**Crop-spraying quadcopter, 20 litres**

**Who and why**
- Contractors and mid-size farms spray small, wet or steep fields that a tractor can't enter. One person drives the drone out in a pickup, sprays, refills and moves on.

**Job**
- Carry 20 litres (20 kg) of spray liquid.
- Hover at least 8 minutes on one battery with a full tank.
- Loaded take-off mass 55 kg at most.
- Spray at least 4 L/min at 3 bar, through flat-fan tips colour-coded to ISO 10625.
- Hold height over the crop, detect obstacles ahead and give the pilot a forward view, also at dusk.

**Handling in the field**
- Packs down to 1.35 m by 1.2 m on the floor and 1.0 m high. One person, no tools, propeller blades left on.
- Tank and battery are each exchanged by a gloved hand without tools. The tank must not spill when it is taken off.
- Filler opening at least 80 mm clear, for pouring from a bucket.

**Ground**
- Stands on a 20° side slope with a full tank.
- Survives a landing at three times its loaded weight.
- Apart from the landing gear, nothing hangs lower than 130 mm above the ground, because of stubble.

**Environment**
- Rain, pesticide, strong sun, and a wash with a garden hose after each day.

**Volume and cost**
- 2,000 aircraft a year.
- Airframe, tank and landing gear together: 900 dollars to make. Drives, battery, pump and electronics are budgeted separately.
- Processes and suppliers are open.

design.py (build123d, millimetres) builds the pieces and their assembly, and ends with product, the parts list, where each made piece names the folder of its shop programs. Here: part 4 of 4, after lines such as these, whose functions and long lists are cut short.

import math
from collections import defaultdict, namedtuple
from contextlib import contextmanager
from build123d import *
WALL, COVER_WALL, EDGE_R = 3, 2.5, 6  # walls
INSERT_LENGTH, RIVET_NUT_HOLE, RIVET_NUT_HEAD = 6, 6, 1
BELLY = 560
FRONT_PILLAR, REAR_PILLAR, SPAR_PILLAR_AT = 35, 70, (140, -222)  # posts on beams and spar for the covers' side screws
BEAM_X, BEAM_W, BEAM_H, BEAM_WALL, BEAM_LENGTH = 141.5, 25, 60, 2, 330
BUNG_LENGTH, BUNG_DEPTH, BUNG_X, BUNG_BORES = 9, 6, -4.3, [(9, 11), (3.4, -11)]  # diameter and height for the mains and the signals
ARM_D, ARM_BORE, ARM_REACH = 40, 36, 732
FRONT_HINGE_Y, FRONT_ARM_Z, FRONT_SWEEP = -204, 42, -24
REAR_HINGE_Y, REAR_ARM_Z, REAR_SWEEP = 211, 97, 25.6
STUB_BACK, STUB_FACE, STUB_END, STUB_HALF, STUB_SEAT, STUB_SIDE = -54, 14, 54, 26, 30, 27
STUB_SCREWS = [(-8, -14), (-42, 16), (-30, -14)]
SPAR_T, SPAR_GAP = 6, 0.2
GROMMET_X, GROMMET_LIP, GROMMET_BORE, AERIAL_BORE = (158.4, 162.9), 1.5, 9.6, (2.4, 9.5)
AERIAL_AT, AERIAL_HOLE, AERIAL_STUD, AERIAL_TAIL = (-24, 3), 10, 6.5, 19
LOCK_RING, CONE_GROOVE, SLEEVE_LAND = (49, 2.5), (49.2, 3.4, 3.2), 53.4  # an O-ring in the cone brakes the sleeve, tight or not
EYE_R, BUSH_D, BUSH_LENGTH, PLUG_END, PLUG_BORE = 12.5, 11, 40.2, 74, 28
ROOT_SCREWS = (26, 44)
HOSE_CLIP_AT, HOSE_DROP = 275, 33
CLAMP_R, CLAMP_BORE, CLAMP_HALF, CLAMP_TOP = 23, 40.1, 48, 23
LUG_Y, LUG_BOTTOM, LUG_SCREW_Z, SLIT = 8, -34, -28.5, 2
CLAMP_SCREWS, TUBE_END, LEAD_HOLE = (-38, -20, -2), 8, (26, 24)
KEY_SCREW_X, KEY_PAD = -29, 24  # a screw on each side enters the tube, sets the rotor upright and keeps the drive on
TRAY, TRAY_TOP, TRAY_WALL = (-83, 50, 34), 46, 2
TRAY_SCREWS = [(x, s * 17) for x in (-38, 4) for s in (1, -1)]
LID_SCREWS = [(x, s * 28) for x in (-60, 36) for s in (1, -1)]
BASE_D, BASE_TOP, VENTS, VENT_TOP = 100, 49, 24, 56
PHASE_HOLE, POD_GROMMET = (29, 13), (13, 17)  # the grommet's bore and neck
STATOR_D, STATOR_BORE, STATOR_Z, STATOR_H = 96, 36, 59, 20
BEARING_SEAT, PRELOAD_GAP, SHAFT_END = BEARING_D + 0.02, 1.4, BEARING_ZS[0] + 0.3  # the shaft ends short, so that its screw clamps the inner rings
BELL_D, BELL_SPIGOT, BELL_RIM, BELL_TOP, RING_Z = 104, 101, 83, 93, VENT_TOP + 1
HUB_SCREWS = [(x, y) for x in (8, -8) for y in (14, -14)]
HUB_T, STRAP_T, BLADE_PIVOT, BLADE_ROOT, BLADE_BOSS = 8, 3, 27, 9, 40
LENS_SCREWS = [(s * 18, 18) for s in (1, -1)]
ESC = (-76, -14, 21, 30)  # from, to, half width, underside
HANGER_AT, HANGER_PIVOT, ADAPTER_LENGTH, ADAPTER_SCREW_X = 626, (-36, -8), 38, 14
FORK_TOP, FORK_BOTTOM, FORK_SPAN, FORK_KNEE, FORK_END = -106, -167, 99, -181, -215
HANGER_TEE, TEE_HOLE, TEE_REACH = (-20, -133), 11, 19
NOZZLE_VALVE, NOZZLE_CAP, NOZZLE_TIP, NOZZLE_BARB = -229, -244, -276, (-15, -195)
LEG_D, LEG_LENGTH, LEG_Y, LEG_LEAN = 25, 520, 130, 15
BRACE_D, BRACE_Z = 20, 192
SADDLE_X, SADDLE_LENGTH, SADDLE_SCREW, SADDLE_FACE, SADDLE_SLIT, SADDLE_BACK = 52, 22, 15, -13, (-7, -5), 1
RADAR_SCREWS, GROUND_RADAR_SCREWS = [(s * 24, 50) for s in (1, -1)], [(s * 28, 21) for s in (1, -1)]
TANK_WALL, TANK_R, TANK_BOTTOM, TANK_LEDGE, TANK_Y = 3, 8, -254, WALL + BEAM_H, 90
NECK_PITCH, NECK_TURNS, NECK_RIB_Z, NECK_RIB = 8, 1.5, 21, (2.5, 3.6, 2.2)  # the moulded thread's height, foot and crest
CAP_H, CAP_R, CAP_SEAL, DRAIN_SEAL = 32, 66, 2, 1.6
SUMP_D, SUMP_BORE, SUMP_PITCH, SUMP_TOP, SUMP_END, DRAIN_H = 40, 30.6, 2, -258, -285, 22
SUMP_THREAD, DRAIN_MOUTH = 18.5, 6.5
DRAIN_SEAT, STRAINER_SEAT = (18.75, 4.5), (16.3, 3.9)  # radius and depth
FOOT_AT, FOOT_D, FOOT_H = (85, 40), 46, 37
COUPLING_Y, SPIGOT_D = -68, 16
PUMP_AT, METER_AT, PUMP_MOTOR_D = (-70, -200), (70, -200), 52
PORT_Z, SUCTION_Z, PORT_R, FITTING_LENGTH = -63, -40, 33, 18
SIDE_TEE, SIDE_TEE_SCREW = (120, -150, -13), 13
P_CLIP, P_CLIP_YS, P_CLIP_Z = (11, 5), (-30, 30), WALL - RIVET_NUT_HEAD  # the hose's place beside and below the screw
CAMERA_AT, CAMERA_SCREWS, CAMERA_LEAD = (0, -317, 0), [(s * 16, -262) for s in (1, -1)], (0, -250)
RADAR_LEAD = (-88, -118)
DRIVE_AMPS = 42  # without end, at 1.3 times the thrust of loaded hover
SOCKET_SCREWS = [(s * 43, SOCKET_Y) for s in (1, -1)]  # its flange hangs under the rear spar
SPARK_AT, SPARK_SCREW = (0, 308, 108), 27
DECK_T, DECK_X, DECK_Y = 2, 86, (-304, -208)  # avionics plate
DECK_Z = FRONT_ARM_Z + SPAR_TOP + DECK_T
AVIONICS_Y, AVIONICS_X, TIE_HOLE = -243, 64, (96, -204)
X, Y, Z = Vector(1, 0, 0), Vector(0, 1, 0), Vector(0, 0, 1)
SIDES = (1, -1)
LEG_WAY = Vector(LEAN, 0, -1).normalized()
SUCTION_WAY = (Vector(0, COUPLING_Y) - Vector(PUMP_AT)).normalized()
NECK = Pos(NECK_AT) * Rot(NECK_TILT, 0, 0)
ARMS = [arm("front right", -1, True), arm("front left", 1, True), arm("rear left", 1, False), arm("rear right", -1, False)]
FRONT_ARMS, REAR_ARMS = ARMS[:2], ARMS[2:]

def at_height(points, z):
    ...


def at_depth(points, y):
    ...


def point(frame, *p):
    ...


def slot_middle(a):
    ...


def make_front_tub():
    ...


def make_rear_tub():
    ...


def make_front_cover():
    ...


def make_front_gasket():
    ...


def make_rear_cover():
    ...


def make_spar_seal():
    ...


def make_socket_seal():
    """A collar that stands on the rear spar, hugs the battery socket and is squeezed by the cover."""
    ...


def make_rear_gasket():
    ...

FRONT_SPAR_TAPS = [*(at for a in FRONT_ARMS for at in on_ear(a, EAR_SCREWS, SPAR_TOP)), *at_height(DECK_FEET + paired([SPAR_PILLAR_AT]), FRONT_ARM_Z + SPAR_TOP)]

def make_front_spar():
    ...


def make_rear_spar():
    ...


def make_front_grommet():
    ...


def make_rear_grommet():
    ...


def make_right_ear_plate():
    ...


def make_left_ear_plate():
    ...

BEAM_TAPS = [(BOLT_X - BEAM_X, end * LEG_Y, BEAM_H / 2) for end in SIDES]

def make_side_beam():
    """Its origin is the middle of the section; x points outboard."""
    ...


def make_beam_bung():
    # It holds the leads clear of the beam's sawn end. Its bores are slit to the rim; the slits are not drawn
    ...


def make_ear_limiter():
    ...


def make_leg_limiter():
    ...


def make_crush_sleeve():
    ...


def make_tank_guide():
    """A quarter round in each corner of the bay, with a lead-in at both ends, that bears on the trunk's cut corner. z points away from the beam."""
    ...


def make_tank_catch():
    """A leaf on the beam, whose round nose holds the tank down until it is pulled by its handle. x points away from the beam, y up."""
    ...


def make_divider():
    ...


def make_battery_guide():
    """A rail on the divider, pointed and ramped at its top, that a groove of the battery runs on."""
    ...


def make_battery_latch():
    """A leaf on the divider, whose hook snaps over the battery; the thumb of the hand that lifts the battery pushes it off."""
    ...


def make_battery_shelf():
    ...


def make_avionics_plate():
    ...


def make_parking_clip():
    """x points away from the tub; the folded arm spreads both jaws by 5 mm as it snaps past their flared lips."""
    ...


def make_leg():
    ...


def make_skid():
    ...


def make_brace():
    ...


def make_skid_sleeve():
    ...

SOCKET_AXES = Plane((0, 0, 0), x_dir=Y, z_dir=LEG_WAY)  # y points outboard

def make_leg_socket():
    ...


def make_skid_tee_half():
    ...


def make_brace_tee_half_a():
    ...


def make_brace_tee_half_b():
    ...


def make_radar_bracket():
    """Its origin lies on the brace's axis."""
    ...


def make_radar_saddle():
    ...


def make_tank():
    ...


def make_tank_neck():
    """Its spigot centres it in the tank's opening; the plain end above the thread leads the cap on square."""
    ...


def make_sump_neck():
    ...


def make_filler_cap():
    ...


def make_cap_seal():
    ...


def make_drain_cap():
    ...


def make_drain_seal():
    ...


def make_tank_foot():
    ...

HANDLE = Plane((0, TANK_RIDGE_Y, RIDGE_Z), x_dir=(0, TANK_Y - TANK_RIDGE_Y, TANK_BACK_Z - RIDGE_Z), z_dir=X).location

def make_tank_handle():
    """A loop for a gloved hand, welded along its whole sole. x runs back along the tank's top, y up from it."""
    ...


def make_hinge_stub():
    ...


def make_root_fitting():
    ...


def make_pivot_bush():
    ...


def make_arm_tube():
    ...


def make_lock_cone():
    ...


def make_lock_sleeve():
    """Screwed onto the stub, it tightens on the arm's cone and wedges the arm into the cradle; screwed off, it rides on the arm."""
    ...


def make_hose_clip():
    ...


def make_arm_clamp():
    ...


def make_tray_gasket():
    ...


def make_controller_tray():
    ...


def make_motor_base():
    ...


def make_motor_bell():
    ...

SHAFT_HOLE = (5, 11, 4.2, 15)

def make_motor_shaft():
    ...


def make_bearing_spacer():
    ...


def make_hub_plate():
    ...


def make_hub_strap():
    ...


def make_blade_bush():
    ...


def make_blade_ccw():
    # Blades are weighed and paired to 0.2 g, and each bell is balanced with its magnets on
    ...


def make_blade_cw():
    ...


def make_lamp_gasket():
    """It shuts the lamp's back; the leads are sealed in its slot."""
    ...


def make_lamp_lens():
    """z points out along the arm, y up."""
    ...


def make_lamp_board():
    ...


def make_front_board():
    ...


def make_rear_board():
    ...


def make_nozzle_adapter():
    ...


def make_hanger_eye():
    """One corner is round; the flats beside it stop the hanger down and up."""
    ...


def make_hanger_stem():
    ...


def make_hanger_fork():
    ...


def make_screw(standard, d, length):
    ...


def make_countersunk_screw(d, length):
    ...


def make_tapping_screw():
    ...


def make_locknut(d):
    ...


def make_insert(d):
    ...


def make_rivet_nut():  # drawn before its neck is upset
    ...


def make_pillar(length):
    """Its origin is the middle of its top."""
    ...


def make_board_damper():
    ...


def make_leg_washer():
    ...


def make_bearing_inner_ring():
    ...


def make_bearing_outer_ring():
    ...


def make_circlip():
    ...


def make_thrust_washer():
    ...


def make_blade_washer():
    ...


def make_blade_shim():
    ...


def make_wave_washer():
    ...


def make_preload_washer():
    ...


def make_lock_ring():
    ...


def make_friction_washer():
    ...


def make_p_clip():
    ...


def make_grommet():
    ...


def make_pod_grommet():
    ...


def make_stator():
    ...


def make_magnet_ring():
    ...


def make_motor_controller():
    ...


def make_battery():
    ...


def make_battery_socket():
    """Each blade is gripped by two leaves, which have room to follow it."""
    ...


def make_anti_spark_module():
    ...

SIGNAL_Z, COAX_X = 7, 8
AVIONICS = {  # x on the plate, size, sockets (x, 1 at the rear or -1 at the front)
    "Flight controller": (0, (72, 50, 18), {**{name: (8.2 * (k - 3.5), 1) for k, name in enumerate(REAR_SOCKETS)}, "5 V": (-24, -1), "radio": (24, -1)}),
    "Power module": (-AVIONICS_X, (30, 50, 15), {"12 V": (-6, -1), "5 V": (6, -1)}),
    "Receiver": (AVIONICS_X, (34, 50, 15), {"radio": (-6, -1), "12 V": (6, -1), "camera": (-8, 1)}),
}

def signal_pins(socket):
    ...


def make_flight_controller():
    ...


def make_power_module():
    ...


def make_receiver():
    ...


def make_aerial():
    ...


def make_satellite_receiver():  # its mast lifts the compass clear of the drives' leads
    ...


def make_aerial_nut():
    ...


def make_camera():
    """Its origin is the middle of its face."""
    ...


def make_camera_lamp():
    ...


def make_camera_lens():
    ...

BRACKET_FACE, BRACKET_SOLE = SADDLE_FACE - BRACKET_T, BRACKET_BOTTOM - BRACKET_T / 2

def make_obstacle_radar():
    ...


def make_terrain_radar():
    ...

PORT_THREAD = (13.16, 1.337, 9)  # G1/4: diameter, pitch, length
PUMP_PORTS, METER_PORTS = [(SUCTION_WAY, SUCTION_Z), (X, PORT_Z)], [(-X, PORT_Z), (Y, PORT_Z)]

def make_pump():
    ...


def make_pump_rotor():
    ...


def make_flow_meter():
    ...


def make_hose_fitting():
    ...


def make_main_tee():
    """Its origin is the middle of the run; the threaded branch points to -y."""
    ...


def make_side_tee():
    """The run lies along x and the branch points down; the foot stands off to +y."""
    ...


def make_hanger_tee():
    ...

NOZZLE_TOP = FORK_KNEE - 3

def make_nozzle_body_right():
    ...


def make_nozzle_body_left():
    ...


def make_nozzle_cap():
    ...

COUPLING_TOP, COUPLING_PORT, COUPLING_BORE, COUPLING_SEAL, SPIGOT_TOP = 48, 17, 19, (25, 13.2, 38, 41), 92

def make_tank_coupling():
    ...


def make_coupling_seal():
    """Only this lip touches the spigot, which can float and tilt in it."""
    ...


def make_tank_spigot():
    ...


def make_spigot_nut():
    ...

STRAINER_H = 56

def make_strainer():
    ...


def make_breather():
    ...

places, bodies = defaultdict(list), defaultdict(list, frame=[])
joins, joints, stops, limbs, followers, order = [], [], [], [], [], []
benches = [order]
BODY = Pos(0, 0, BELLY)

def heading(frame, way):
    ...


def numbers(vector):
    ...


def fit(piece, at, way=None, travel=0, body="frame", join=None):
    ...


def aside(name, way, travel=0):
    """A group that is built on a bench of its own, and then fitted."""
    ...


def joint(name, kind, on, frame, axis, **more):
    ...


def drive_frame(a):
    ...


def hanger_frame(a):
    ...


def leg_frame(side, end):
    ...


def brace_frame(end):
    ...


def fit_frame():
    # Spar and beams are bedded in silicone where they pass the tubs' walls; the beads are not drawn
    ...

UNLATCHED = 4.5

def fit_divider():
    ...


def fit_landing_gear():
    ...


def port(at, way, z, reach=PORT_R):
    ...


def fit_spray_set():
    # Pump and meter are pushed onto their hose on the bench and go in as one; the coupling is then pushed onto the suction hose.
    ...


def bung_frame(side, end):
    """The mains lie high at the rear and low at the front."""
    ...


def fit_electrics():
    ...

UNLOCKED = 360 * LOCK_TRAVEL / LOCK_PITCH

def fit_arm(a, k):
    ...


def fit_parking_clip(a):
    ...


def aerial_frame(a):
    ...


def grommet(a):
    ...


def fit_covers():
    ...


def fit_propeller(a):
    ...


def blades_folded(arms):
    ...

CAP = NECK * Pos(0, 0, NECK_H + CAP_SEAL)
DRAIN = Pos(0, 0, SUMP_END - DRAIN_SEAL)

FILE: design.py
def fit_tank_and_battery():
    up = heading(NECK, Z)
    with aside("tank", Z, 520):
        tank = fit("Tank", BODY, body="tank")
        fit("Tank neck", BODY * NECK, up, 20, "tank", (tank, "weld"))
        sump = fit("Sump neck", BODY * Pos(0, 0, SUMP_END), -Z, 20, "tank", (tank, "weld"))
        fit("Tank handle", BODY * HANDLE, Z, 60, "tank", (tank, "weld"))
        for i in SIDES:
            for k in SIDES:
                fit("Tank foot", BODY * Pos(i * FOOT_AT[0], k * FOOT_AT[1], TANK_BOTTOM), -Z, 20, "tank", (tank, "weld"))
        fit("Tank spigot", BODY * Pos(0, COUPLING_Y, 0), -Z, 40, "tank")
        fit("Spigot nut", BODY * Pos(0, COUPLING_Y, TANK_LEDGE + TANK_WALL), [Z * 40, up * 200], body="tank")
        fit("Strainer", BODY * DRAIN, -Z, 70, "tank", (sump, "press"))
        with aside("drain", -Z, 30):
            cap = fit("Drain cap", BODY * DRAIN, body="drain")
            fit("Drain seal", BODY * DRAIN, Z, 30, "drain", (cap, "press"))
        with aside("cap", up, 40):
            cap = fit("Filler cap", BODY * CAP, body="cap")
            fit("Cap seal", BODY * CAP * Rot(180, 0, 0), -up, 40, "cap", (cap, "press"))
            fit("Breather", BODY * CAP, up, 10, "cap", (cap, "snap"))
        benches[-1][-1].update(lead=NECK_PITCH, at=numbers((BODY * NECK).position))
    fit("Battery", BODY, Z, 420, "battery")
    joint("tank", "slide", "frame", BODY, Z, range=[0, 520], comes_out=True, holds_by=["Tank catch-1", tank])
    joint("cap", "screw", "tank", BODY * NECK, Z, range=[0, 360 * CAP_H / NECK_PITCH], pitch=NECK_PITCH, comes_out=True)
    joint("drain", "screw", "tank", BODY * DRAIN, -Z, range=[0, 360 * DRAIN_H / SUMP_PITCH], pitch=SUMP_PITCH, comes_out=True)
    joint("battery", "slide", "frame", BODY * Pos(0, 144, 0), Z, range=[0, 420], comes_out=True, after={"battery latch": UNLATCHED}, holds_by="hand")
    stops.append({"joint": "battery", "at": 0, "between": ["Battery-1", "Battery shelf-1"]})


fit_frame()
fit_landing_gear()
fit_divider()
fit_spray_set()
fit_electrics()
for number, each in enumerate(ARMS, 1):
    fit_arm(each, number)
for each in ARMS:
    fit_parking_clip(each)
fit_covers()
for each in ARMS:
    fit_propeller(each)
fit_tank_and_battery()


# What each piece is.

def thread(male, d, start, way, length, pitch=None):
    pitch = pitch or {3: 0.5, 4: 0.7, 5: 0.8, 6: 1}[d]
    return {"male": male, "d": d, "pitch": pitch, "from": numbers(Vector(start)), "to": numbers(Vector(start) + way * length)}


def tapped(d, points, way, length):
    return [thread(False, d, p, way, length) for p in points]


def pipe_thread(male, start, way):
    return thread(male, PORT_THREAD[0], start, way, PORT_THREAD[2] + (not male), PORT_THREAD[1])


def unit_threads(ports):
    return [pipe_thread(False, port((0, 0), way, z), -way) for way, z in ports]


def lug_threads(xs):
    return tapped(4, [(x, -SLIT / 2, LUG_SCREW_Z) for x in xs], -Y, LUG_Y - SLIT / 2)


NYLON = {"material": "PA6-GF30", "finish": "#1d1d1f plastic"}
ORANGE = {"material": "ASA", "finish": "#f07a24 plastic"}
# Wrought aluminium is anodised black, not painted; the rear spar is powder-coated
BLACK_TUBE = {"material": "aluminium 6061-T6", "finish": "#1a1a1c paint"}
BRIGHT = {"material": "aluminium 6061-T6", "finish": "aluminium"}
BRASS = {"material": "brass C360", "finish": "brass"}
BLACK_PROFILE = {"material": "aluminium 6063-T6", "finish": "#1a1a1c paint"}
BLACK_SHEET = {"material": "aluminium 5052-H32", "finish": "#1a1a1c paint"}
DIE_CAST = {"material": "aluminium A380", "finish": "black paint"}
NATURAL = {"material": "HDPE", "finish": "#d4d4d4 plastic"}
BLACK_PP = {"material": "PP", "finish": "#262628 plastic"}
EPDM = {"material": "rubber EPDM", "finish": "black rubber"}
FOAM = {"material": "foam", "finish": "black rubber"}
BOARD = {"material": "FR4", "finish": "green plastic"}
BLUE, BLACK = "#2a2fb8 plastic", "#1d1d1f plastic"

MADE = {
    "Front tub": NYLON, "Rear tub": NYLON, "Front cover": ORANGE, "Rear cover": ORANGE, "Front gasket": FOAM, "Rear gasket": FOAM,
    "Right ear plate": NYLON, "Left ear plate": NYLON, "Tank guide": NYLON, "Battery guide": NYLON, "Battery latch": NYLON,
    "Side beam": {**BLACK_TUBE, "threads": tapped(3, BEAM_TAPS, -Z, BEAM_WALL)}, "Beam bung": EPDM, "Crush sleeve": BRIGHT, "Ear limiter": BRASS, "Leg limiter": BRASS,
    "Front spar": {**BLACK_TUBE, "threads": tapped(3, FRONT_SPAR_TAPS, -Z, SPAR_T)}, "Rear spar": {**BLACK_TUBE, "finish": "#f07a24 paint"},
    "Spar seal": EPDM, "Socket seal": EPDM, "Front grommet": EPDM, "Rear grommet": EPDM,
    "Divider": BLACK_SHEET, "Battery shelf": BLACK_SHEET, "Avionics plate": BLACK_SHEET, "Radar bracket": BLACK_SHEET,
    "Parking clip": {**NYLON, "material": "acetal (POM)"}, "Tank catch": {**NYLON, "material": "PA6"},
    "Leg": BLACK_TUBE, "Skid": BLACK_TUBE, "Brace": BLACK_TUBE, "Skid sleeve": FOAM,
    "Leg socket": NYLON, "Skid tee half": NYLON, "Brace tee half A": NYLON, "Brace tee half B": NYLON,
    "Radar saddle": {**BLACK_PROFILE, "threads": tapped(4, [(0, SADDLE_BACK, s * SADDLE_SCREW) for s in SIDES], -Y, SADDLE_BACK - SADDLE_SLIT[1])},
    "Tank": NATURAL, "Sump neck": {**NATURAL, "threads": [thread(True, SUMP_D, (0, 0, 0), Z, SUMP_THREAD, SUMP_PITCH)]},
    "Tank neck": NATURAL, "Filler cap": BLACK_PP, "Tank handle": NATURAL, "Tank foot": {**BLACK_PP, "material": "HDPE"},
    "Drain cap": {**BLACK_PP, "threads": [thread(False, SUMP_D, Z * DRAIN_SEAT[1], Z, DRAIN_H - DRAIN_MOUTH - DRAIN_SEAT[1], SUMP_PITCH)]},
    "Cap seal": FOAM, "Drain seal": EPDM, "Hose clip": EPDM,
    "Hinge stub": {**DIE_CAST, "threads": [t for s in SIDES for t in tapped(5, at_height(STUB_SCREWS, s * STUB_SEAT), Z * -s, 10)]},
    "Root fitting": {**DIE_CAST, "threads": tapped(4, [(x, ARM_BORE / 2, 0) for x in ROOT_SCREWS], -Y, 4)},
    "Pivot bush": {"material": "phosphor bronze", "finish": "bronze"},
    "Lock sleeve": NYLON, "Lock cone": BLACK_TUBE,
    "Arm clamp": {**BLACK_PROFILE, "threads": [*lug_threads(CLAMP_SCREWS), *tapped(4, at_height(TRAY_SCREWS, CLAMP_TOP), -Z, 7), *tapped(3, [(CLAMP_HALF, y, z) for y, z in LENS_SCREWS], -X, 7),
                                               *(thread(False, 4, (KEY_SCREW_X, s * KEY_PAD, 0), Y * -s, KEY_PAD - CLAMP_BORE / 2) for s in SIDES)]},
    "Controller tray": DIE_CAST, "Tray gasket": EPDM, "Lamp gasket": EPDM,
    "Motor base": {**DIE_CAST, "threads": tapped(4, at_height(LID_SCREWS, TRAY_TOP), Z, 6.5)},
    "Motor bell": {**DIE_CAST, "threads": tapped(4, [(y, x, BELL_TOP) for x, y in HUB_SCREWS], -Z, 6.5)},
    "Motor shaft": {"material": "stainless steel 303", "finish": "stainless steel", "threads": tapped(5, [Z * SHAFT_END], Z, SHAFT_HOLE[1])},
    "Bearing spacer": BRASS,
    "Hub plate": {**BLACK_TUBE, "threads": tapped(6, [X * s * BLADE_PIVOT for s in SIDES], Z, HUB_T)},
    "Hub strap": BLACK_TUBE, "Blade bush": BRASS,
    "Blade CW": NYLON, "Blade CCW": NYLON,
    "Lamp lens": {"material": "PC", "finish": "clear"}, "Lamp board": {**BOARD, "finish": "white plastic"}, "Front board": BOARD, "Rear board": BOARD,
    "Nozzle adapter": {**BLACK_TUBE, "threads": lug_threads([s * ADAPTER_SCREW_X for s in SIDES])},
    "Hanger eye": NYLON, "Hanger stem": BLACK_TUBE, "Hanger fork": NYLON,
}


def unit(name, grams, finish=BLACK, **more):
    return {"bought": name, "grams": grams, "finish": finish, **more}


SCREW_STANDARDS = {"Cap": "ISO4762", "Button": "ISO7380", "Countersunk": "ISO10642"}
PACK = "LiPo smart battery 14S 51.8 V 22 Ah with protection board, fuse, thermistor and CAN port"
COUPLING = "self-sealing tank coupling socket 14 mm with floating lip seal, G1/4"
PUMP = "diaphragm pump 8 L/min 0.5 MPa with brushless motor and controller, 44-61 V 60 W IP67"
MOTOR = "frameless outrunner motor 9620, 36 slots and 42 magnets, 100 KV, 52 V 5000 W peak"
CAMERA = "FPV camera with two LED lamps 12 V 4 W IP67"
BOUGHT = {
    **{piece: {"bought": f"{SCREW_STANDARDS[piece.split()[0]]} {piece.split()[-1]}", "material": "stainless steel 304", "finish": "blackened steel"} for piece in places if " screw M" in piece},
    **{piece: {"bought": f"ISO10511 {piece.split()[-1]}", "material": "stainless steel 304", "finish": "blackened steel"} for piece in places if piece.startswith("Locknut")},
    **{f"Insert M{d}": {"bought": f"INSERT M{d}x{INSERT_LENGTH}"} for d in (3, 4)},
    "Tapping screw": {"bought": "TAPPING 3.5x16", "material": "stainless steel 304", "finish": "blackened steel"},
    "Bearing inner ring": {"bought": "BEARING 6001"}, "Bearing outer ring": {"bought": "BEARING 6001"},
    "Circlip": unit("internal circlip DIN 472 28 x 1.2", 2, "stainless steel", material="stainless spring steel 301", flexible=True),
    "Thrust washer": unit("large washer ISO 7093 M5, 5.3 x 15 x 1.2", 1.5, "stainless steel", material="stainless steel 304"),
    "Blade washer": unit("nylon friction washer 12 x 24 x 0.5", 0.2, material="PA6"),
    "Blade shim": unit("shim ring DIN 988 12 x 18 x 1", 1.1, "stainless steel", material="stainless steel 304"),
    "Wave washer": unit("wave spring washer 12 x 18 x 0.2, for 12 mm shaft, 25 N", 0.2, "stainless steel", material="stainless spring steel 301", flexible=True),
    "Preload washer": unit("wave spring washer for bearing 6001, 27.6 x 23 x 0.3, 40 N", 0.4, "stainless steel", material="stainless spring steel 301", flexible=True),
    "Leg washer": {"bought": "ISO7089 M5", "material": "stainless steel 304", "finish": "stainless steel"},
    "Lock ring": {"bought": f"ORING {LOCK_RING[0]}x{LOCK_RING[1]}", "material": "rubber EPDM"},
    "Friction washer": unit("rubber washer 5.3 x 13 x 1.5, 70 Shore A", 0.2, "black rubber", material="rubber EPDM"),
    "Rivet nut": unit("blind rivet nut M4, flat head, sheet 0.5-3, steel", 1.4, "zinc steel", material="zinc steel", threads=tapped(4, [Z * -5.5], -Z, 4.5)),
    "P-clip": unit("nylon P-clip for 8 mm hose, M4", 0.7, material="PA6"),
    "Grommet": unit("rubber grommet 6 x 11 x 3", 0.7, "black rubber", material="rubber EPDM"),
    "Pod grommet": unit("rubber grommet 13 x 17 x 3", 1, "black rubber", material="rubber EPDM"),
    "Board damper": unit("anti-vibration grommet M3 for a 2 mm board", 0.3, "black rubber", material="rubber EPDM"),
    **{piece: unit(f"hexagon standoff M3 x {length}, male and female", round(0.22 * length), "brass", material="brass C360", threads=[*tapped(3, [(0, 0, 0)], -Z, 8), thread(True, 3, Z * -length, -Z, 6)])
       for piece, length in (("Front pillar", FRONT_PILLAR), ("Rear pillar", REAR_PILLAR))},
    "Arm tube": unit("roll-wrapped carbon fibre tube 40 x 36 x 726, cut and drilled", 265, "#232325 plastic", material="carbon fibre"),
    "Stator": unit(MOTOR, 620, "copper"),
    "Magnet ring": unit(MOTOR, 190, "black paint"),
    "Motor controller": unit("potted FOC speed controller 14S 52 V 120 A, 150 A peak, with 12 V lamp output", 120),
    "Battery": unit(PACK, 7180, "#7f8c94 plastic"),
    "Battery socket": unit("blade battery socket 60 V 300 A, 450 A for 30 s, with floating contacts, leading minus and pre-charge contacts, and four data pins", 140, "#e08a1e plastic",
                           threads=tapped(4, at_height(SOCKET_SCREWS, REAR_ARM_Z + STUB_SEAT), -Z, 8)),
    "Anti-spark module": unit("potted anti-spark pre-charge module 100 V", 25),
    "Flight controller": unit("agricultural flight controller 5 V 5 W with IMU and barometer", 87),
    "Power module": unit("power module 100 V in, 5 V 3 A and 12 V 3 A out, fused, with voltage sense output", 41),
    "Receiver": unit("radio and video receiver 2.4 GHz 12 V 3 W", 35),
    "Aerial": unit("2.4 GHz aerial with M8 base and coaxial lead", 30, threads=[thread(True, 8, Z * -AERIAL_STUD, Z, AERIAL_STUD, 0.75)]),
    "Satellite receiver": unit("GNSS receiver with compass 5 V 0.5 W, on a mast with M8 base", 38, threads=[thread(True, 8, Z * -AERIAL_STUD, Z, AERIAL_STUD, 0.75)]),
    "Aerial nut": unit("panel nut M8x0.75", 1, "stainless steel", threads=[thread(False, 8, (0, 0, 0), Z, 2.5, 0.75)]),
    "Camera": unit(CAMERA, 90, threads=tapped(3, [Vector(p) - CAMERA_AT for p in CAMERA_SCREWS], -Z, 8)),
    "Camera lamp": unit(CAMERA, 2, "#f2efc2 plastic"), "Camera lens": unit(CAMERA, 2, "#3a3f55 plastic"),
    "Obstacle radar": unit("obstacle radar 24 GHz CAN 5 V 2 W IP67", 130, threads=tapped(4, at_depth(RADAR_SCREWS, BRACKET_FACE), -Y, 8)),
    "Terrain radar": unit("terrain radar 24 GHz CAN 5 V 2 W IP67", 120, threads=tapped(4, at_height(GROUND_RADAR_SCREWS, BRACKET_SOLE), -Z, 8)),
    "Pump": unit(PUMP, 565, threads=unit_threads(PUMP_PORTS)), "Pump rotor": unit(PUMP, 120, "steel"),
    "Flow meter": unit("turbine flow meter 0.5-10 L/min G1/4 5 V", 140, threads=unit_threads(METER_PORTS)),
    "Hose fitting": unit("acetal push-in fitting G1/4, 12 mm tube, 10 bar", 8, BLUE, threads=[pipe_thread(True, (0, 0, 0), -Z)]),
    "Main tee": unit("acetal push-in branch tee G1/4, 8 mm tube, 10 bar", 12, BLUE, threads=[pipe_thread(True, Y * (METER_AT[1] + PORT_R - SIDE_TEE[1]), -Y)]),
    "Side tee": unit("acetal push-in tee with foot, 8 mm tube, 10 bar", 10, BLUE),
    "Hanger tee": unit("acetal push-in tee with lug, 8 mm tube, 10 bar", 10, BLUE),
    **{f"Nozzle body {hand}": unit(f"nozzle body with anti-drip diaphragm valve, {hand} hand, barb and union nut for 8 x 5 tube", 32,
                                   threads=[*tapped(4, [Z * NOZZLE_TOP], -Z, 10), thread(True, 16, (0, NOZZLE_BARB[0], NOZZLE_CAP), -Z, 9, 1.5)]) for hand in ("right", "left")},
    "Nozzle cap": unit("nozzle cap with gasket and ceramic fan tip 110-015", 9, "#22d028 plastic", threads=[thread(False, 16, Z * NOZZLE_CAP, -Z, 10, 1.5)]),
    "Tank coupling": unit(COUPLING, 45, threads=[pipe_thread(False, port((0, 0), -SUCTION_WAY, SUCTION_Z, COUPLING_PORT), SUCTION_WAY)]),
    "Coupling seal": unit(COUPLING, 1, "black rubber", material="rubber EPDM"),
    "Tank spigot": unit("valved bulkhead spigot 14 mm with gasket and 8 mm barb", 10, threads=[thread(True, SPIGOT_D, Z * TANK_LEDGE, Z, 12, 1.5)]),
    "Spigot nut": unit("nylon lock nut M16x1.5", 1, threads=[thread(False, SPIGOT_D, (0, 0, 0), Z, 5, 1.5)]),
    "Strainer": unit("suction strainer 50 mesh with 8 mm barb", 10, "white plastic"),
    "Breather": unit("umbrella breather valve for a 12 mm hole", 2, "black rubber", material="rubber EPDM"),
}
pieces = {**{piece: {"folder": piece.lower().replace(" ", "_"), **what} for piece, what in MADE.items()}, **BOUGHT}


# Wiring and hoses where they run inside.
#
# Rails   VBAT  51.8 V: battery (with its own fuse and switch), rear board, a twisted AWG10 pair in each beam, front board.
#               112 A in loaded hover; wires, plugs and boards are laid out for 170 A without end, and bear the 386 A of full thrust for seconds.
#               The minus and pre-charge blades lead by 10 mm, and charge it through the anti-spark module, whose leads have 2 A slow-blow fuses.
#               Pulling the battery cuts every drive. No drive has a fuse of its own: the aircraft cannot fly on three rotors.
#         PUMP  51.8 V, 1.2 A, and AUX, 51.8 V, 0.4 A: each fused at 5 A on the front board.
#         +5V   1.9 A from the power module: flight controller, and through it radars, satellite receiver and flow meter.
#         +12V  0.6 A from the power module: receiver, and through it the camera. Each motor controller feeds its own lamp.
# Drives  Each rotor: its controller in the pod, two AWG10 from an XT90, a PWM pair from the flight controller, three AWG10 phases.
#         The rear drives' pairs plug into the rear board, and go on through the left beam.
#         The controllers are sensorless: no encoders, no brakes. Pump: its own controller, XT30 and a PWM pair.
# Inputs  The battery reports cell voltages, current, charge and temperature on CAN, through the right beam; the power module also senses its voltage.
#         Radars and satellite receiver on CAN, flow meter by pulses, receiver by S.BUS, which also carries the stop command.

harnesses = []


def spot(frame, *p):
    return numbers(point(frame, *p))


def terminal(on, by, frame, at, out, row=None, **more):
    return {"on": on, "by": by, "at": spot(frame, at), "out": numbers(heading(frame, out)), **({"row": numbers(heading(frame, row))} if row else {}), **more}


def hold(frame, at, along, **how):
    return {**how, "at": spot(frame, at), "along": numbers(heading(frame, along))}


def on_board(board, ref, **more):
    return {"board": f"{board}-1", "ref": ref, **more}


def plug(piece, name):
    """A signal plug in the named socket of an avionics unit."""
    x, size, sockets = AVIONICS[piece]
    across, face = sockets[name]
    return terminal(f"{piece}-1", f"JST GH {signal_pins(name)}", BODY, (x + across, AVIONICS_Y + face * size[1] / 2, DECK_Z + SIGNAL_Z), Y * face, X, keyed=f"sleeve marked {name}")


def signal(size, nets, start, finish, amps=0.05, first=1):
    """Wires from pin to pin; nets holds (net, colour)."""
    return [[net, f"{start}.{first + k}", f"{finish}.{k + 1}", f"{size} silicone {colour}", amps if net[0] in "+G" else 0.02] for k, (net, colour) in enumerate(nets)]


def supply(size, net, start, finish, amps):
    return [[name, f"{start}.{k}", f"{finish}.{k}", f"{size} silicone {colour}", amps] for k, name, colour in ((1, "GND", "black"), (2, net, "red"))]


def lead(name, after, a, b, way, wires, holds=None, cover=None):
    run = ["a", *way, "b"]
    harnesses.append({"name": name, "after": after, "ends": {"a": a, "b": b}, "holds": holds or {}, "runs": [{"via": run, "cover": cover} if cover else run], "wires": wires})


def hose(name, d, a, b, way, holds=None, **more):
    cable = {"kind": f"white PU hose {d}x{d * 2 // 3}", "d": d, "colour": "white", "from": "a", "to": "b"}
    harnesses.append({"name": name, **more, "ends": {"a": a, "b": b}, "holds": holds or {}, "runs": [["a", *way, "b"]], "cables": [cable]})


PWM = [("PWM", "white"), ("GND", "black")]
CAN = [("+5V", "red"), ("CANH", "yellow"), ("CANL", "green"), ("GND", "black")]
ELECTRICS_IN = "Receiver-1"


def sealed(a, up=0):
    """Where the grommet behind a stub grips a lead."""
    copy = f"{grommet(a)}-{ARMS.index(a) % 2 + 1}"
    return hold(BODY, slot_middle(a) + Z * up, X * -a.side, by=copy, after=copy)  # silicone fills the gaps between its wires


def throttle(side):
    """The pair of a rear drive, by its nets on the rear board."""
    return [(f"{net}_{'L' if side > 0 else 'R'}", colour) for net, colour in (("PWM", "white"), ("RETURN", "black"))]


def wire_drive(a, k):
    pod, limb, esc, s = drive_frame(a), BODY * a.frame, f"Motor controller-{k}", a.side
    phases = [[f"{phase}{k}", f"a.{n}", f"b.{n}", "AWG10 silicone black", 41] for n, phase in enumerate("UVW", 1)]
    # Silicone fills the grommets and the lamp's gasket round the wires, and covers the phases' solder joints.
    lead(f"Phases {a.name}", esc, terminal(esc, "solder", pod, (ESC[1], 13, 37), X, Y, pitch=5.5), terminal(f"Stator-{k}", "lead", pod, (*PHASE_HOLE, STATOR_Z), -Z, Y, pitch=5.4),
         [55, spot(pod, 12, 14, 33), "sealant", 11], phases, {"sealant": hold(pod, (*PHASE_HOLE, BASE_TOP), Z, by="glue", on=f"Pod grommet-{2 * k}")})
    tray_grommet, floor = f"Pod grommet-{2 * k - 1}", CLAMP_TOP + 1
    lead(f"Lamp {a.name}", f"@motor {a.name}", terminal(esc, "lead", pod, (ESC[1], -17, 38), X, Y, pitch=1.3), {"board": f"Lamp board-{k}", "ref": "J1", "out": numbers(heading(pod, -X))},
         [55, spot(pod, 16, -16, 38), "sealant", 60, spot(pod, 24, -12, 2)], signal("AWG26", [("+12V", "red"), ("GND", "black")], "a", "b"),
         {"sealant": hold(pod, (LEAD_HOLE[0], -5.2, floor), -Z, by="glue", on=tray_grommet)})
    if a.front:
        socket, control, pair, lengths = on_board("Front board", "J4" if s > 0 else "J3"), plug("Flight controller", a.name), PWM, (872, 72, 112, 108)
        fork = hold(BODY, (s * TIE_HOLE[0], TIE_HOLE[1] + 4, FRONT_ARM_Z + STUB_SEAT - 5.2), X * -s, tie="Front spar-1")
        onward = [spot(BODY, s * 50, -184, 74)]
    else:
        socket, control = (on_board("Rear board", ref) for ref in (("J4", "J7") if s > 0 else ("J5", "J8")))
        pair, lengths, onward = throttle(s), (872, 87, 64, 65), []
        fork = hold(BODY, (s * 88, 240, 116), (-s * 5, 2, 0.5))
    down_the_arm = [spot(pod, 16, 0, 2), spot(pod, -20, 0, -4), spot(limb, PLUG_END + 20, 0, 0), spot(limb, 0, -4 * a.hand, 0), spot(limb, -24, -6 * a.hand, -4)]
    harnesses.append({
        "name": f"Drive {a.name}", "after": f"@drive {a.name}",
        "ends": {"esc": terminal(esc, "lead", pod, (ESC[1], -5, 39), X, Y, pitch=5.4), "power": {**socket, "fitted_in_place": True}, "control": control},
        "holds": {"sealant": hold(pod, (LEAD_HOLE[0], 1.2, floor), -Z, by="glue", on=tray_grommet, after=f"@motor {a.name}"), "grommet": sealed(a), "fork": fork},
        "runs": [["esc", 52, "sealant", lengths[0], *down_the_arm, "grommet", lengths[1], "fork"], ["fork", lengths[2], "power"],
                 {"via": ["fork", lengths[3], *onward, "control"], "cover": "twisted"}],
        "wires": supply("AWG10", "VBAT", "esc", "power", DRIVE_AMPS) + signal("AWG26", pair, "esc", "control", first=3)})


def through_beam(side, bore):
    """Where the bungs in a beam's ends grip a lead."""
    return {name: hold(bung_frame(side, end), (BUNG_X, BUNG_BORES[bore][1], 0), Z * side * end, by=copy, after=copy)
            for n, (name, end) in enumerate(zip(("rear", "front"), SIDES), 1) for copy in [f"Beam bung-{2 * SIDES.index(side) + n}"]}


def wire_body():
    span = BEAM_LENGTH + BUNG_LENGTH - 2 * BUNG_DEPTH + 1
    data = [("CAN_5V", "red"), ("CANH", "yellow"), ("CANL", "green"), ("CAN_RETURN", "black")]
    for s, side, rear, front, name, ref, nets, reach in ((1, "left", "J2", "J1", "rear drives", "J9", throttle(-1) + throttle(1), 225),
                                                         (-1, "right", "J3", "J2", "battery", "J11", data, 255)):
        lead(f"Mains {side}", ELECTRICS_IN, on_board("Rear board", rear), on_board("Front board", front),
             [170, spot(BODY, s * 92, 222, 114), spot(BODY, s * 128, 198, 104), spot(BODY, s * 134, 187, 76), "rear", span, "front", 135, spot(BODY, s * 118, -188, 26), spot(BODY, s * 96, -158, 56)],
             supply("AWG10", "VBAT", "a", "b", DRIVE_AMPS + 1), through_beam(s, 0), "twisted")
        lead(f"Signals {name}", ELECTRICS_IN, on_board("Rear board", ref, keyed=f"sleeve marked {name}"), plug("Flight controller", name),
             [reach, spot(BODY, s * 70, 266, 92), spot(BODY, s * 120, 236, 84), spot(BODY, s * 148, 200, 84), spot(BODY, s * 148, 186, 44), "rear", span, "front",
              180, spot(BODY, s * 118, -176, 52), spot(BODY, s * 70, -174, 84), spot(BODY, s * 30, -180, 98)], signal("AWG26", nets, "a", "b"), through_beam(s, 1), "twisted")
    lead("Anti-spark", ELECTRICS_IN, terminal("Anti-spark module-1", "lead", BODY * Pos(SPARK_AT), (0, -10, 7), -Y, X, pitch=2), on_board("Rear board", "J6"), [62],
         signal("AWG24", [("CHARGE", "red"), ("LEAD", "yellow"), ("GND", "black")], "a", "b"))
    lead("Power module", ELECTRICS_IN, terminal("Power module-1", "lead", BODY, (-AVIONICS_X, AVIONICS_Y + 25, DECK_Z + SIGNAL_Z), Y, X, pitch=2.5), on_board("Front board", "J6"),
         [140, spot(BODY, -20, -160, 76)], supply("AWG20", "AUX", "a", "b", 0.4))
    for name, source, load, nets, amps, way in (
            ("5 V", "Power module", "Flight controller", 2 * [("+5V", "red")] + 2 * [("GND", "black")] + [("VSENSE", "yellow")], 0.95, [55]),
            ("12 V", "Power module", "Receiver", [("+12V", "red"), ("GND", "black")], 0.6, [92, spot(BODY, -55, -292, 94), "tape", 92, spot(BODY, 55, -292, 94)]),
            ("radio", "Receiver", "Flight controller", [("SBUS", "white"), ("TX>RX", "yellow"), ("RX>TX", "green"), ("GND", "black")], 0.05, [55])):
        holds = {"tape": hold(BODY, (0, DECK_Y[0] + 6, DECK_Z + 1.3), X, by="tape", on="Avionics plate-1")} if "tape" in way else None
        lead(f"Avionics {name}", ELECTRICS_IN, plug(source, name), plug(load, name), way, signal("AWG26", nets, "a", "b", amps), holds)
    lead("Camera", "Camera-1", terminal("Camera-1", "lead", BODY, (*CAMERA_LEAD, WALL + 2), Z, X, pitch=1.2), plug("Receiver", "camera"),
         [158, spot(BODY, 40, -215, 50), spot(BODY, 55, -186, 72)], signal("AWG26", [("+12V", "red"), ("VIDEO", "yellow"), ("LAMP", "white"), ("GND", "black")], "a", "b", 0.35), cover="twisted")
    lead("Flow meter", ELECTRICS_IN, terminal("Flow meter-1", "lead", BODY, (*METER_AT, WALL + 2), Z, X, pitch=1.2), plug("Flight controller", "flow"),
         [135, spot(BODY, 24, -180, 66)], signal("AWG26", [("+5V", "red"), ("FLOW", "yellow"), ("GND", "black")], "a", "b"))
    harnesses.append({
        "name": "Pump", "after": ELECTRICS_IN,
        "ends": {"pump": terminal("Pump-1", "lead", BODY * Pos(PUMP_AT), SUCTION_WAY * 17 + Z * 60, Z, SUCTION_WAY.cross(Z), pitch=2.2),
                 "power": on_board("Front board", "J5"), "control": plug("Flight controller", "pump")},
        "holds": {"fork": hold(BODY, (-32, -170, 62), X - Z)},
        "runs": [["pump", 42, "fork"], ["fork", 44, "power"], {"via": ["fork", 90, spot(BODY, 0, -176, 74), "control"], "cover": "twisted"}],
        "wires": supply("AWG20", "PUMP", "pump", "power", 1.2) + signal("AWG26", PWM, "pump", "control", first=3)})


def wire_sensors():
    right, left = FRONT_ARMS
    lead("Satellite receiver", "@right ear plate", terminal("Satellite receiver-1", "lead", aerial_frame(right), Z * -AERIAL_TAIL, -Z, Y, pitch=1.2), plug("Flight controller", "satellite"),
         [34, "grommet", 160, spot(BODY, -120, -186, 62), spot(BODY, -70, -184, 76)], signal("AWG26", CAN, "a", "b", 0.1), {"grommet": sealed(right, AERIAL_BORE[1])}, "twisted")
    harnesses.append({
        "name": "Aerial", "after": "@left ear plate",
        "ends": {"a": terminal("Aerial-1", "lead", aerial_frame(left), Z * -AERIAL_TAIL, -Z), "b": terminal("Receiver-1", "U.FL", BODY, (AVIONICS_X + COAX_X, AVIONICS_Y + 25, DECK_Z + SIGNAL_Z), Y, exit=[1, 0, 0])},
        "holds": {"grommet": sealed(left, AERIAL_BORE[1])},
        "runs": [{"via": ["a", 36, "grommet", 135, spot(BODY, 125, -180, 62), spot(BODY, 110, -184, 84), spot(BODY, 98, -208, 88), "b"], "cover": "sleeve"}],
        "cables": [{"kind": "RG178 coax", "d": 1.8, "from": "a", "to": "b"}]})
    brace, leg = brace_frame(-1), leg_frame(-1, -1)
    ties = {**{name: hold(brace, (x, 0, BRACE_D / 2 + 2), -X, tie="Brace-1") for name, x in (("inner", -90), ("outer", -170))},
            **{name: hold(leg, LEG_WAY * along - SOCKET_AXES.y_dir * (LEG_D / 2 + 2), -LEG_WAY, tie="Leg-2") for name, along in (("low", 320), ("middle", 210), ("high", 100))}}
    ties["sealant"] = hold(BODY, (*RADAR_LEAD, 1), Z, by="glue", on="Grommet-1")
    lead("Radars", ELECTRICS_IN, terminal("Obstacle radar-1", "lead", brace, (0, BRACKET_FACE, 54), Y, X, pitch=1.2), plug("Flight controller", "radar"),
         [115, spot(brace, -40, 8, 40), "inner", 81, "outer", 75, "low", 111, "middle", 111, "high", 130, "sealant", 225, spot(BODY, -60, -125, 90), spot(BODY, -8, -175, 100)],
         signal("AWG26", CAN, "a", "b", 0.8), ties, "sleeve")
    harnesses[-1]["ends"]["b"]["fitted_in_place"] = True
    lead("Terrain radar", "@radar bracket -1", terminal("Terrain radar-1", "lead", brace, (47.4, -24, BRACKET_SOLE - 9), X, Y, pitch=1.2),
         terminal("Obstacle radar-1", "lead", brace, (38.4, -24, 0), X, Y, pitch=1.2), [60], signal("AWG26", CAN, "a", "b", 0.4), cover="sleeve")


def plumb_body():
    def fitting(k):
        return terminal(f"Hose fitting-{k}", "fitting", places["Hose fitting"][k - 1], Z * FITTING_LENGTH, Z)

    hose("Dip hose", 12, terminal("Tank spigot-1", "fitting", BODY, (0, COUPLING_Y, SPIGOT_TOP), Z), terminal("Strainer-1", "fitting", BODY * DRAIN, Z * STRAINER_H, Z),
         [505, spot(BODY, 0, -20, 150), spot(BODY, 0, 28, 90)], after="Spigot nut-1")
    hose("Suction hose", 12, fitting(1), fitting(4), [63.5], after="@coupling")
    hose("Pressure hose", 12, fitting(2), fitting(3), [38], after="@flow meter")
    for k, s, length in ((1, 1, 49), (2, -1, 195)):
        hose(f"Feed hose {k}", 8, terminal("Main tee-1", "fitting", places["Main tee"][0], X * s * TEE_REACH, X * s),
             terminal(f"Side tee-{k}", "fitting", places["Side tee"][k - 1], Z * -TEE_REACH, -Z), [length])


def plumb_arm(a, k):
    limb, hanger, s, tube_copy = BODY * a.frame, hanger_frame(a), a.side, f"Arm tube-{k}"
    fore, beside = Y * (-1 if a.front else 1), ARM_D / 2 + 4
    source = terminal(f"Side tee-{SIDES.index(s) + 1}", "fitting", BODY, Vector(s * SIDE_TEE[0], *SIDE_TEE[1:]) + fore * TEE_REACH, fore)
    if a.front:
        holds = {"clip": hold(limb, (HOSE_CLIP_AT, 0, -HOSE_DROP), X, by=f"Hose clip-{k}"), "tip": hold(limb * Rot(-35 * a.hand, 0, 0), (520, 0, -beside), X, tie=tube_copy)}
        way = [405, spot(BODY, s * 160, -212, -10), "clip", 248, "tip", 195]
    else:
        holds = {f"beam {n}": hold(BODY, (s * (BEAM_X + P_CLIP[0]), y, P_CLIP_Z - P_CLIP[1]), Y, by=f"P-clip-{2 * SIDES.index(s) + n}") for n, y in enumerate(P_CLIP_YS, 1)}
        holds |= {name: hold(limb * Rot(-75 * a.hand, 0, 0), (x, 0, -beside), X, tie=tube_copy) for name, x in (("root", 235), ("inner", 315), ("outer", 415), ("tip", 520))}
        way = [109, "beam 1", 60, "beam 2", 470, spot(BODY, s * 176, 120, 0), spot(limb, 0, 0, -50), "root", 80, "inner", 100, "outer", 105, "tip", 190]
    tee = hanger * Pos(0, *HANGER_TEE)
    hose(f"Arm hose {a.name}", 8, source, terminal(f"Hanger tee-{k}", "fitting", tee, Z * TEE_REACH, Z), way, holds)
    for i, hand in zip(SIDES, ("right", "left")):
        hose(f"Nozzle hose {a.name}, {hand}", 8, terminal(f"Hanger tee-{k}", "fitting", tee, X * i * TEE_REACH, X * i),
             terminal(f"Nozzle body {hand}-{k}", "fitting", hanger, (i * FORK_SPAN, *NOZZLE_BARB), Z), [115])


wire_body()
wire_sensors()
plumb_body()
for number, each in enumerate(ARMS, 1):
    wire_drive(each, number)
    plumb_arm(each, number)


def copies(piece, shape):
    return [at * shape for at in places[piece]]


if __name__ == "__main__":
    assembly = Compound(children=[
        *copies("Front tub", make_front_tub()),  # Front tub
        *copies("Hinge stub", make_hinge_stub()),  # Hinge stub
        *copies("Ear limiter", make_ear_limiter()),  # Ear limiter
        *copies("Front spar", make_front_spar()),  # Front spar
        *copies("Side beam", make_side_beam()),  # Side beam
        *copies("Rivet nut", make_rivet_nut()),  # Rivet nut
        *copies("Crush sleeve", make_crush_sleeve()),  # Crush sleeve
        *copies("Rear tub", make_rear_tub()),  # Rear tub
        *copies("Battery shelf", make_battery_shelf()),  # Battery shelf
        *copies("Tank guide", make_tank_guide()),  # Tank guide
        *copies("Tank catch", make_tank_catch()),  # Tank catch
        *copies("Leg socket", make_leg_socket()),  # Leg socket
        *copies("Leg limiter", make_leg_limiter()),  # Leg limiter
        *copies("Leg washer", make_leg_washer()),  # Leg washer
        *copies("Leg", make_leg()),  # Leg
        *copies("Brace", make_brace()),  # Brace
        *copies("Radar saddle", make_radar_saddle()),  # Radar saddle
        *copies("Radar bracket", make_radar_bracket()),  # Radar bracket
        *copies("Terrain radar", make_terrain_radar()),  # Terrain radar
        *copies("Obstacle radar", make_obstacle_radar()),  # Obstacle radar
        *copies("Brace tee half B", make_brace_tee_half_b()),  # Brace tee half B
        *copies("Brace tee half A", make_brace_tee_half_a()),  # Brace tee half A
        *copies("Tapping screw", make_tapping_screw()),  # Tapping screw
        *copies("Skid tee half", make_skid_tee_half()),  # Skid tee half
        *copies("Skid", make_skid()),  # Skid
        *copies("Skid sleeve", make_skid_sleeve()),  # Skid sleeve
        *copies("Divider", make_divider()),  # Divider
        *copies("Battery guide", make_battery_guide()),  # Battery guide
        *copies("Battery latch", make_battery_latch()),  # Battery latch
        *copies("Tank coupling", make_tank_coupling()),  # Tank coupling
        *copies("Coupling seal", make_coupling_seal()),  # Coupling seal
        *copies("Hose fitting", make_hose_fitting()),  # Hose fitting
        *copies("Pump", make_pump()),  # Pump
        *copies("Pump rotor", make_pump_rotor()),  # Pump rotor
        *copies("Flow meter", make_flow_meter()),  # Flow meter
        *copies("Main tee", make_main_tee()),  # Main tee
        *copies("Side tee", make_side_tee()),  # Side tee

        *copies("P-clip", make_p_clip()),  # P-clip
        *copies("Camera lamp", make_camera_lamp()),  # Camera lamp
        *copies("Camera lens", make_camera_lens()),  # Camera lens
        *copies("Camera", make_camera()),  # Camera
        *copies("Grommet", make_grommet()),  # Grommet
        *copies("Front board", make_front_board()),  # Front board
        *copies("Rear board", make_rear_board()),  # Rear board
        *copies("Battery socket", make_battery_socket()),  # Battery socket
        *copies("Board damper", make_board_damper()),  # Board damper
        *copies("Anti-spark module", make_anti_spark_module()),  # Anti-spark module
        *copies("Avionics plate", make_avionics_plate()),  # Avionics plate
        *copies("Flight controller", make_flight_controller()),  # Flight controller
        *copies("Power module", make_power_module()),  # Power module
        *copies("Receiver", make_receiver()),  # Receiver
        *copies("Beam bung", make_beam_bung()),  # Beam bung
        *copies("Root fitting", make_root_fitting()),  # Root fitting
        *copies("Pivot bush", make_pivot_bush()),  # Pivot bush
        *copies("Arm tube", make_arm_tube()),  # Arm tube
        *copies("Lock cone", make_lock_cone()),  # Lock cone
        *copies("Lock ring", make_lock_ring()),  # Lock ring
        *copies("Lock sleeve", make_lock_sleeve()),  # Lock sleeve
        *copies("Hose clip", make_hose_clip()),  # Hose clip
        *copies("Nozzle adapter", make_nozzle_adapter()),  # Nozzle adapter
        *copies("Hanger stem", make_hanger_stem()),  # Hanger stem
        *copies("Hanger eye", make_hanger_eye()),  # Hanger eye
        *copies("Hanger fork", make_hanger_fork()),  # Hanger fork
        *copies("Hanger tee", make_hanger_tee()),  # Hanger tee
        *copies("Nozzle body right", make_nozzle_body_right()),  # Nozzle body right
        *copies("Nozzle cap", make_nozzle_cap()),  # Nozzle cap
        *copies("Nozzle body left", make_nozzle_body_left()),  # Nozzle body left
        *copies("Friction washer", make_friction_washer()),  # Friction washer
        *copies("Arm clamp", make_arm_clamp()),  # Arm clamp
        *copies("Controller tray", make_controller_tray()),  # Controller tray
        *copies("Pod grommet", make_pod_grommet()),  # Pod grommet
        *copies("Tray gasket", make_tray_gasket()),  # Tray gasket
        *copies("Motor base", make_motor_base()),  # Motor base
        *copies("Preload washer", make_preload_washer()),  # Preload washer
        *copies("Bearing inner ring", make_bearing_inner_ring()),  # Bearing inner ring
        *copies("Bearing outer ring", make_bearing_outer_ring()),  # Bearing outer ring
        *copies("Bearing spacer", make_bearing_spacer()),  # Bearing spacer
        *copies("Circlip", make_circlip()),  # Circlip
        *copies("Stator", make_stator()),  # Stator
        *copies("Motor bell", make_motor_bell()),  # Motor bell
        *copies("Motor shaft", make_motor_shaft()),  # Motor shaft
        *copies("Magnet ring", make_magnet_ring()),  # Magnet ring
        *copies("Thrust washer", make_thrust_washer()),  # Thrust washer
        *copies("Motor controller", make_motor_controller()),  # Motor controller
        *copies("Lamp lens", make_lamp_lens()),  # Lamp lens
        *copies("Lamp board", make_lamp_board()),  # Lamp board
        *copies("Lamp gasket", make_lamp_gasket()),  # Lamp gasket
        *copies("Parking clip", make_parking_clip()),  # Parking clip
        *copies("Right ear plate", make_right_ear_plate()),  # Right ear plate
        *copies("Satellite receiver", make_satellite_receiver()),  # Satellite receiver
        *copies("Aerial nut", make_aerial_nut()),  # Aerial nut
        *copies("Left ear plate", make_left_ear_plate()),  # Left ear plate
        *copies("Aerial", make_aerial()),  # Aerial
        *copies("Front grommet", make_front_grommet()),  # Front grommet
        *copies("Rear grommet", make_rear_grommet()),  # Rear grommet
        *copies("Front pillar", make_pillar(FRONT_PILLAR)),  # Front pillar
        *copies("Rear pillar", make_pillar(REAR_PILLAR)),  # Rear pillar
        *copies("Front gasket", make_front_gasket()),  # Front gasket
        *copies("Front cover", make_front_cover()),  # Front cover
        *copies("Rear gasket", make_rear_gasket()),  # Rear gasket
        *copies("Rear spar", make_rear_spar()),  # Rear spar
        *copies("Spar seal", make_spar_seal()),  # Spar seal
        *copies("Socket seal", make_socket_seal()),  # Socket seal
        *copies("Rear cover", make_rear_cover()),  # Rear cover
        *copies("Hub plate", make_hub_plate()),  # Hub plate
        *copies("Blade bush", make_blade_bush()),  # Blade bush
        *copies("Blade washer", make_blade_washer()),  # Blade washer
        *copies("Blade CCW", make_blade_ccw()),  # Blade CCW
        *copies("Blade shim", make_blade_shim()),  # Blade shim
        *copies("Wave washer", make_wave_washer()),  # Wave washer
        *copies("Hub strap", make_hub_strap()),  # Hub strap
        *copies("Blade CW", make_blade_cw()),  # Blade CW
        *copies("Tank", make_tank()),  # Tank
        *copies("Tank neck", make_tank_neck()),  # Tank neck
        *copies("Sump neck", make_sump_neck()),  # Sump neck
        *copies("Tank handle", make_tank_handle()),  # Tank handle
        *copies("Tank foot", make_tank_foot()),  # Tank foot
        *copies("Tank spigot", make_tank_spigot()),  # Tank spigot
        *copies("Spigot nut", make_spigot_nut()),  # Spigot nut
        *copies("Strainer", make_strainer()),  # Strainer
        *copies("Drain cap", make_drain_cap()),  # Drain cap
        *copies("Drain seal", make_drain_seal()),  # Drain seal
        *copies("Filler cap", make_filler_cap()),  # Filler cap
        *copies("Cap seal", make_cap_seal()),  # Cap seal
        *copies("Breather", make_breather()),  # Breather
        *copies("Battery", make_battery()),  # Battery
        *copies("Button screw M3x10", make_screw("ISO7380", 3, 10)),  # Button screw M3x10
        *copies("Button screw M3x12", make_screw("ISO7380", 3, 12)),  # Button screw M3x12
        *copies("Button screw M3x8", make_screw("ISO7380", 3, 8)),  # Button screw M3x8
        *copies("Button screw M4x10", make_screw("ISO7380", 4, 10)),  # Button screw M4x10
        *copies("Button screw M4x12", make_screw("ISO7380", 4, 12)),  # Button screw M4x12
        *copies("Button screw M4x14", make_screw("ISO7380", 4, 14)),  # Button screw M4x14
        *copies("Button screw M4x16", make_screw("ISO7380", 4, 16)),  # Button screw M4x16
        *copies("Button screw M4x6", make_screw("ISO7380", 4, 6)),  # Button screw M4x6
        *copies("Button screw M4x8", make_screw("ISO7380", 4, 8)),  # Button screw M4x8
        *copies("Button screw M5x10", make_screw("ISO7380", 5, 10)),  # Button screw M5x10
        *copies("Button screw M5x14", make_screw("ISO7380", 5, 14)),  # Button screw M5x14
        *copies("Button screw M5x45", make_screw("ISO7380", 5, 45)),  # Button screw M5x45
        *copies("Button screw M6x22", make_screw("ISO7380", 6, 22)),  # Button screw M6x22
        *copies("Button screw M8x65", make_screw("ISO7380", 8, 65)),  # Button screw M8x65
        *copies("Cap screw M3x30", make_screw("ISO4762", 3, 30)),  # Cap screw M3x30
        *copies("Cap screw M3x40", make_screw("ISO4762", 3, 40)),  # Cap screw M3x40
        *copies("Cap screw M3x8", make_screw("ISO4762", 3, 8)),  # Cap screw M3x8
        *copies("Cap screw M4x16", make_screw("ISO4762", 4, 16)),  # Cap screw M4x16
        *copies("Cap screw M4x18", make_screw("ISO4762", 4, 18)),  # Cap screw M4x18
        *copies("Cap screw M4x28", make_screw("ISO4762", 4, 28)),  # Cap screw M4x28
        *copies("Cap screw M5x80", make_screw("ISO4762", 5, 80)),  # Cap screw M5x80
        *copies("Countersunk screw M4x14", make_countersunk_screw(4, 14)),  # Countersunk screw M4x14
        *copies("Countersunk screw M5x14", make_countersunk_screw(5, 14)),  # Countersunk screw M5x14
        *copies("Insert M3", make_insert(3)),  # Insert M3
        *copies("Insert M4", make_insert(4)),  # Insert M4
        *copies("Locknut M3", make_locknut(3)),  # Locknut M3
        *copies("Locknut M4", make_locknut(4)),  # Locknut M4
        *copies("Locknut M5", make_locknut(5)),  # Locknut M5
        *copies("Locknut M8", make_locknut(8)),  # Locknut M8
    ])

    ROTORS = [f"rotor {a.name}" for a in ARMS]
    product = {
        "name": "Crop-spraying quadcopter, 20 litres",
        "yearly": 2000,
        "pieces": pieces,
        "bodies": bodies,
        "joins": joins,
        "joints": joints,
        "stops": stops,
        "limbs": limbs,
        "followers": followers,
        "drives": [
            *({"joint": rotor, "by": [f"Stator-{k}", f"Magnet ring-{k}"], "rated": 5, "peak": 12, "speed": 24000} for k, rotor in enumerate(ROTORS, 1)),
            {"joint": "pump", "by": ["Pump-1", "Pump rotor-1"], "rated": 0.19, "peak": 0.4, "speed": 18000},
        ],
        "tools": [{"on": "Tank-1", "at": [0, -15, BELLY + 30], "payload_kg": 20}],
        "balances": True,
        "harnesses": harnesses,
        "order": order,
        "show": [
            {"move": dict.fromkeys(ROTORS, 720), "light": True, "seconds": 1},
            {"move": {**dict.fromkeys(ROTORS, 3600), "pump": 2880}, "seconds": 2.5, "steady": True},
            {"move": {**blades_folded(REAR_ARMS), **{f"lock {a.name}": UNLOCKED for a in ARMS}, **{f"hanger {a.name}": 90 for a in REAR_ARMS}}, "seconds": 0.7},
            {"move": {f"arm {a.name}": a.fold for a in REAR_ARMS}, "seconds": 0.8},
            {"move": blades_folded(FRONT_ARMS), "seconds": 0.4},
            {"move": {f"arm {a.name}": a.fold for a in FRONT_ARMS}, "seconds": 0.8},
        ],
        "carries": [{"on": ["Tank-1"], "newtons": 200}],
        "spec": {
            "grams": 27000, "size": [None, None, 868], "volts": 51.8, "watts": 5800,
            "loads": [{"on": f"Motor base-{k}", "newtons": 260, "way": [0, 0, 1], "at": spot(drive_frame(a), 0, 0, BASE_TOP)} for k, a in enumerate(ARMS, 1) if a.side > 0],  # full thrust
            "flows": [{"of": "water", "bar": 5, "in": spot(BODY * DRAIN, 0, 0, STRAINER_H - 3), "out": spot(places["Nozzle cap"][0], 0, 0, NOZZLE_TIP + 6), "bore": 4}],
        },
    }
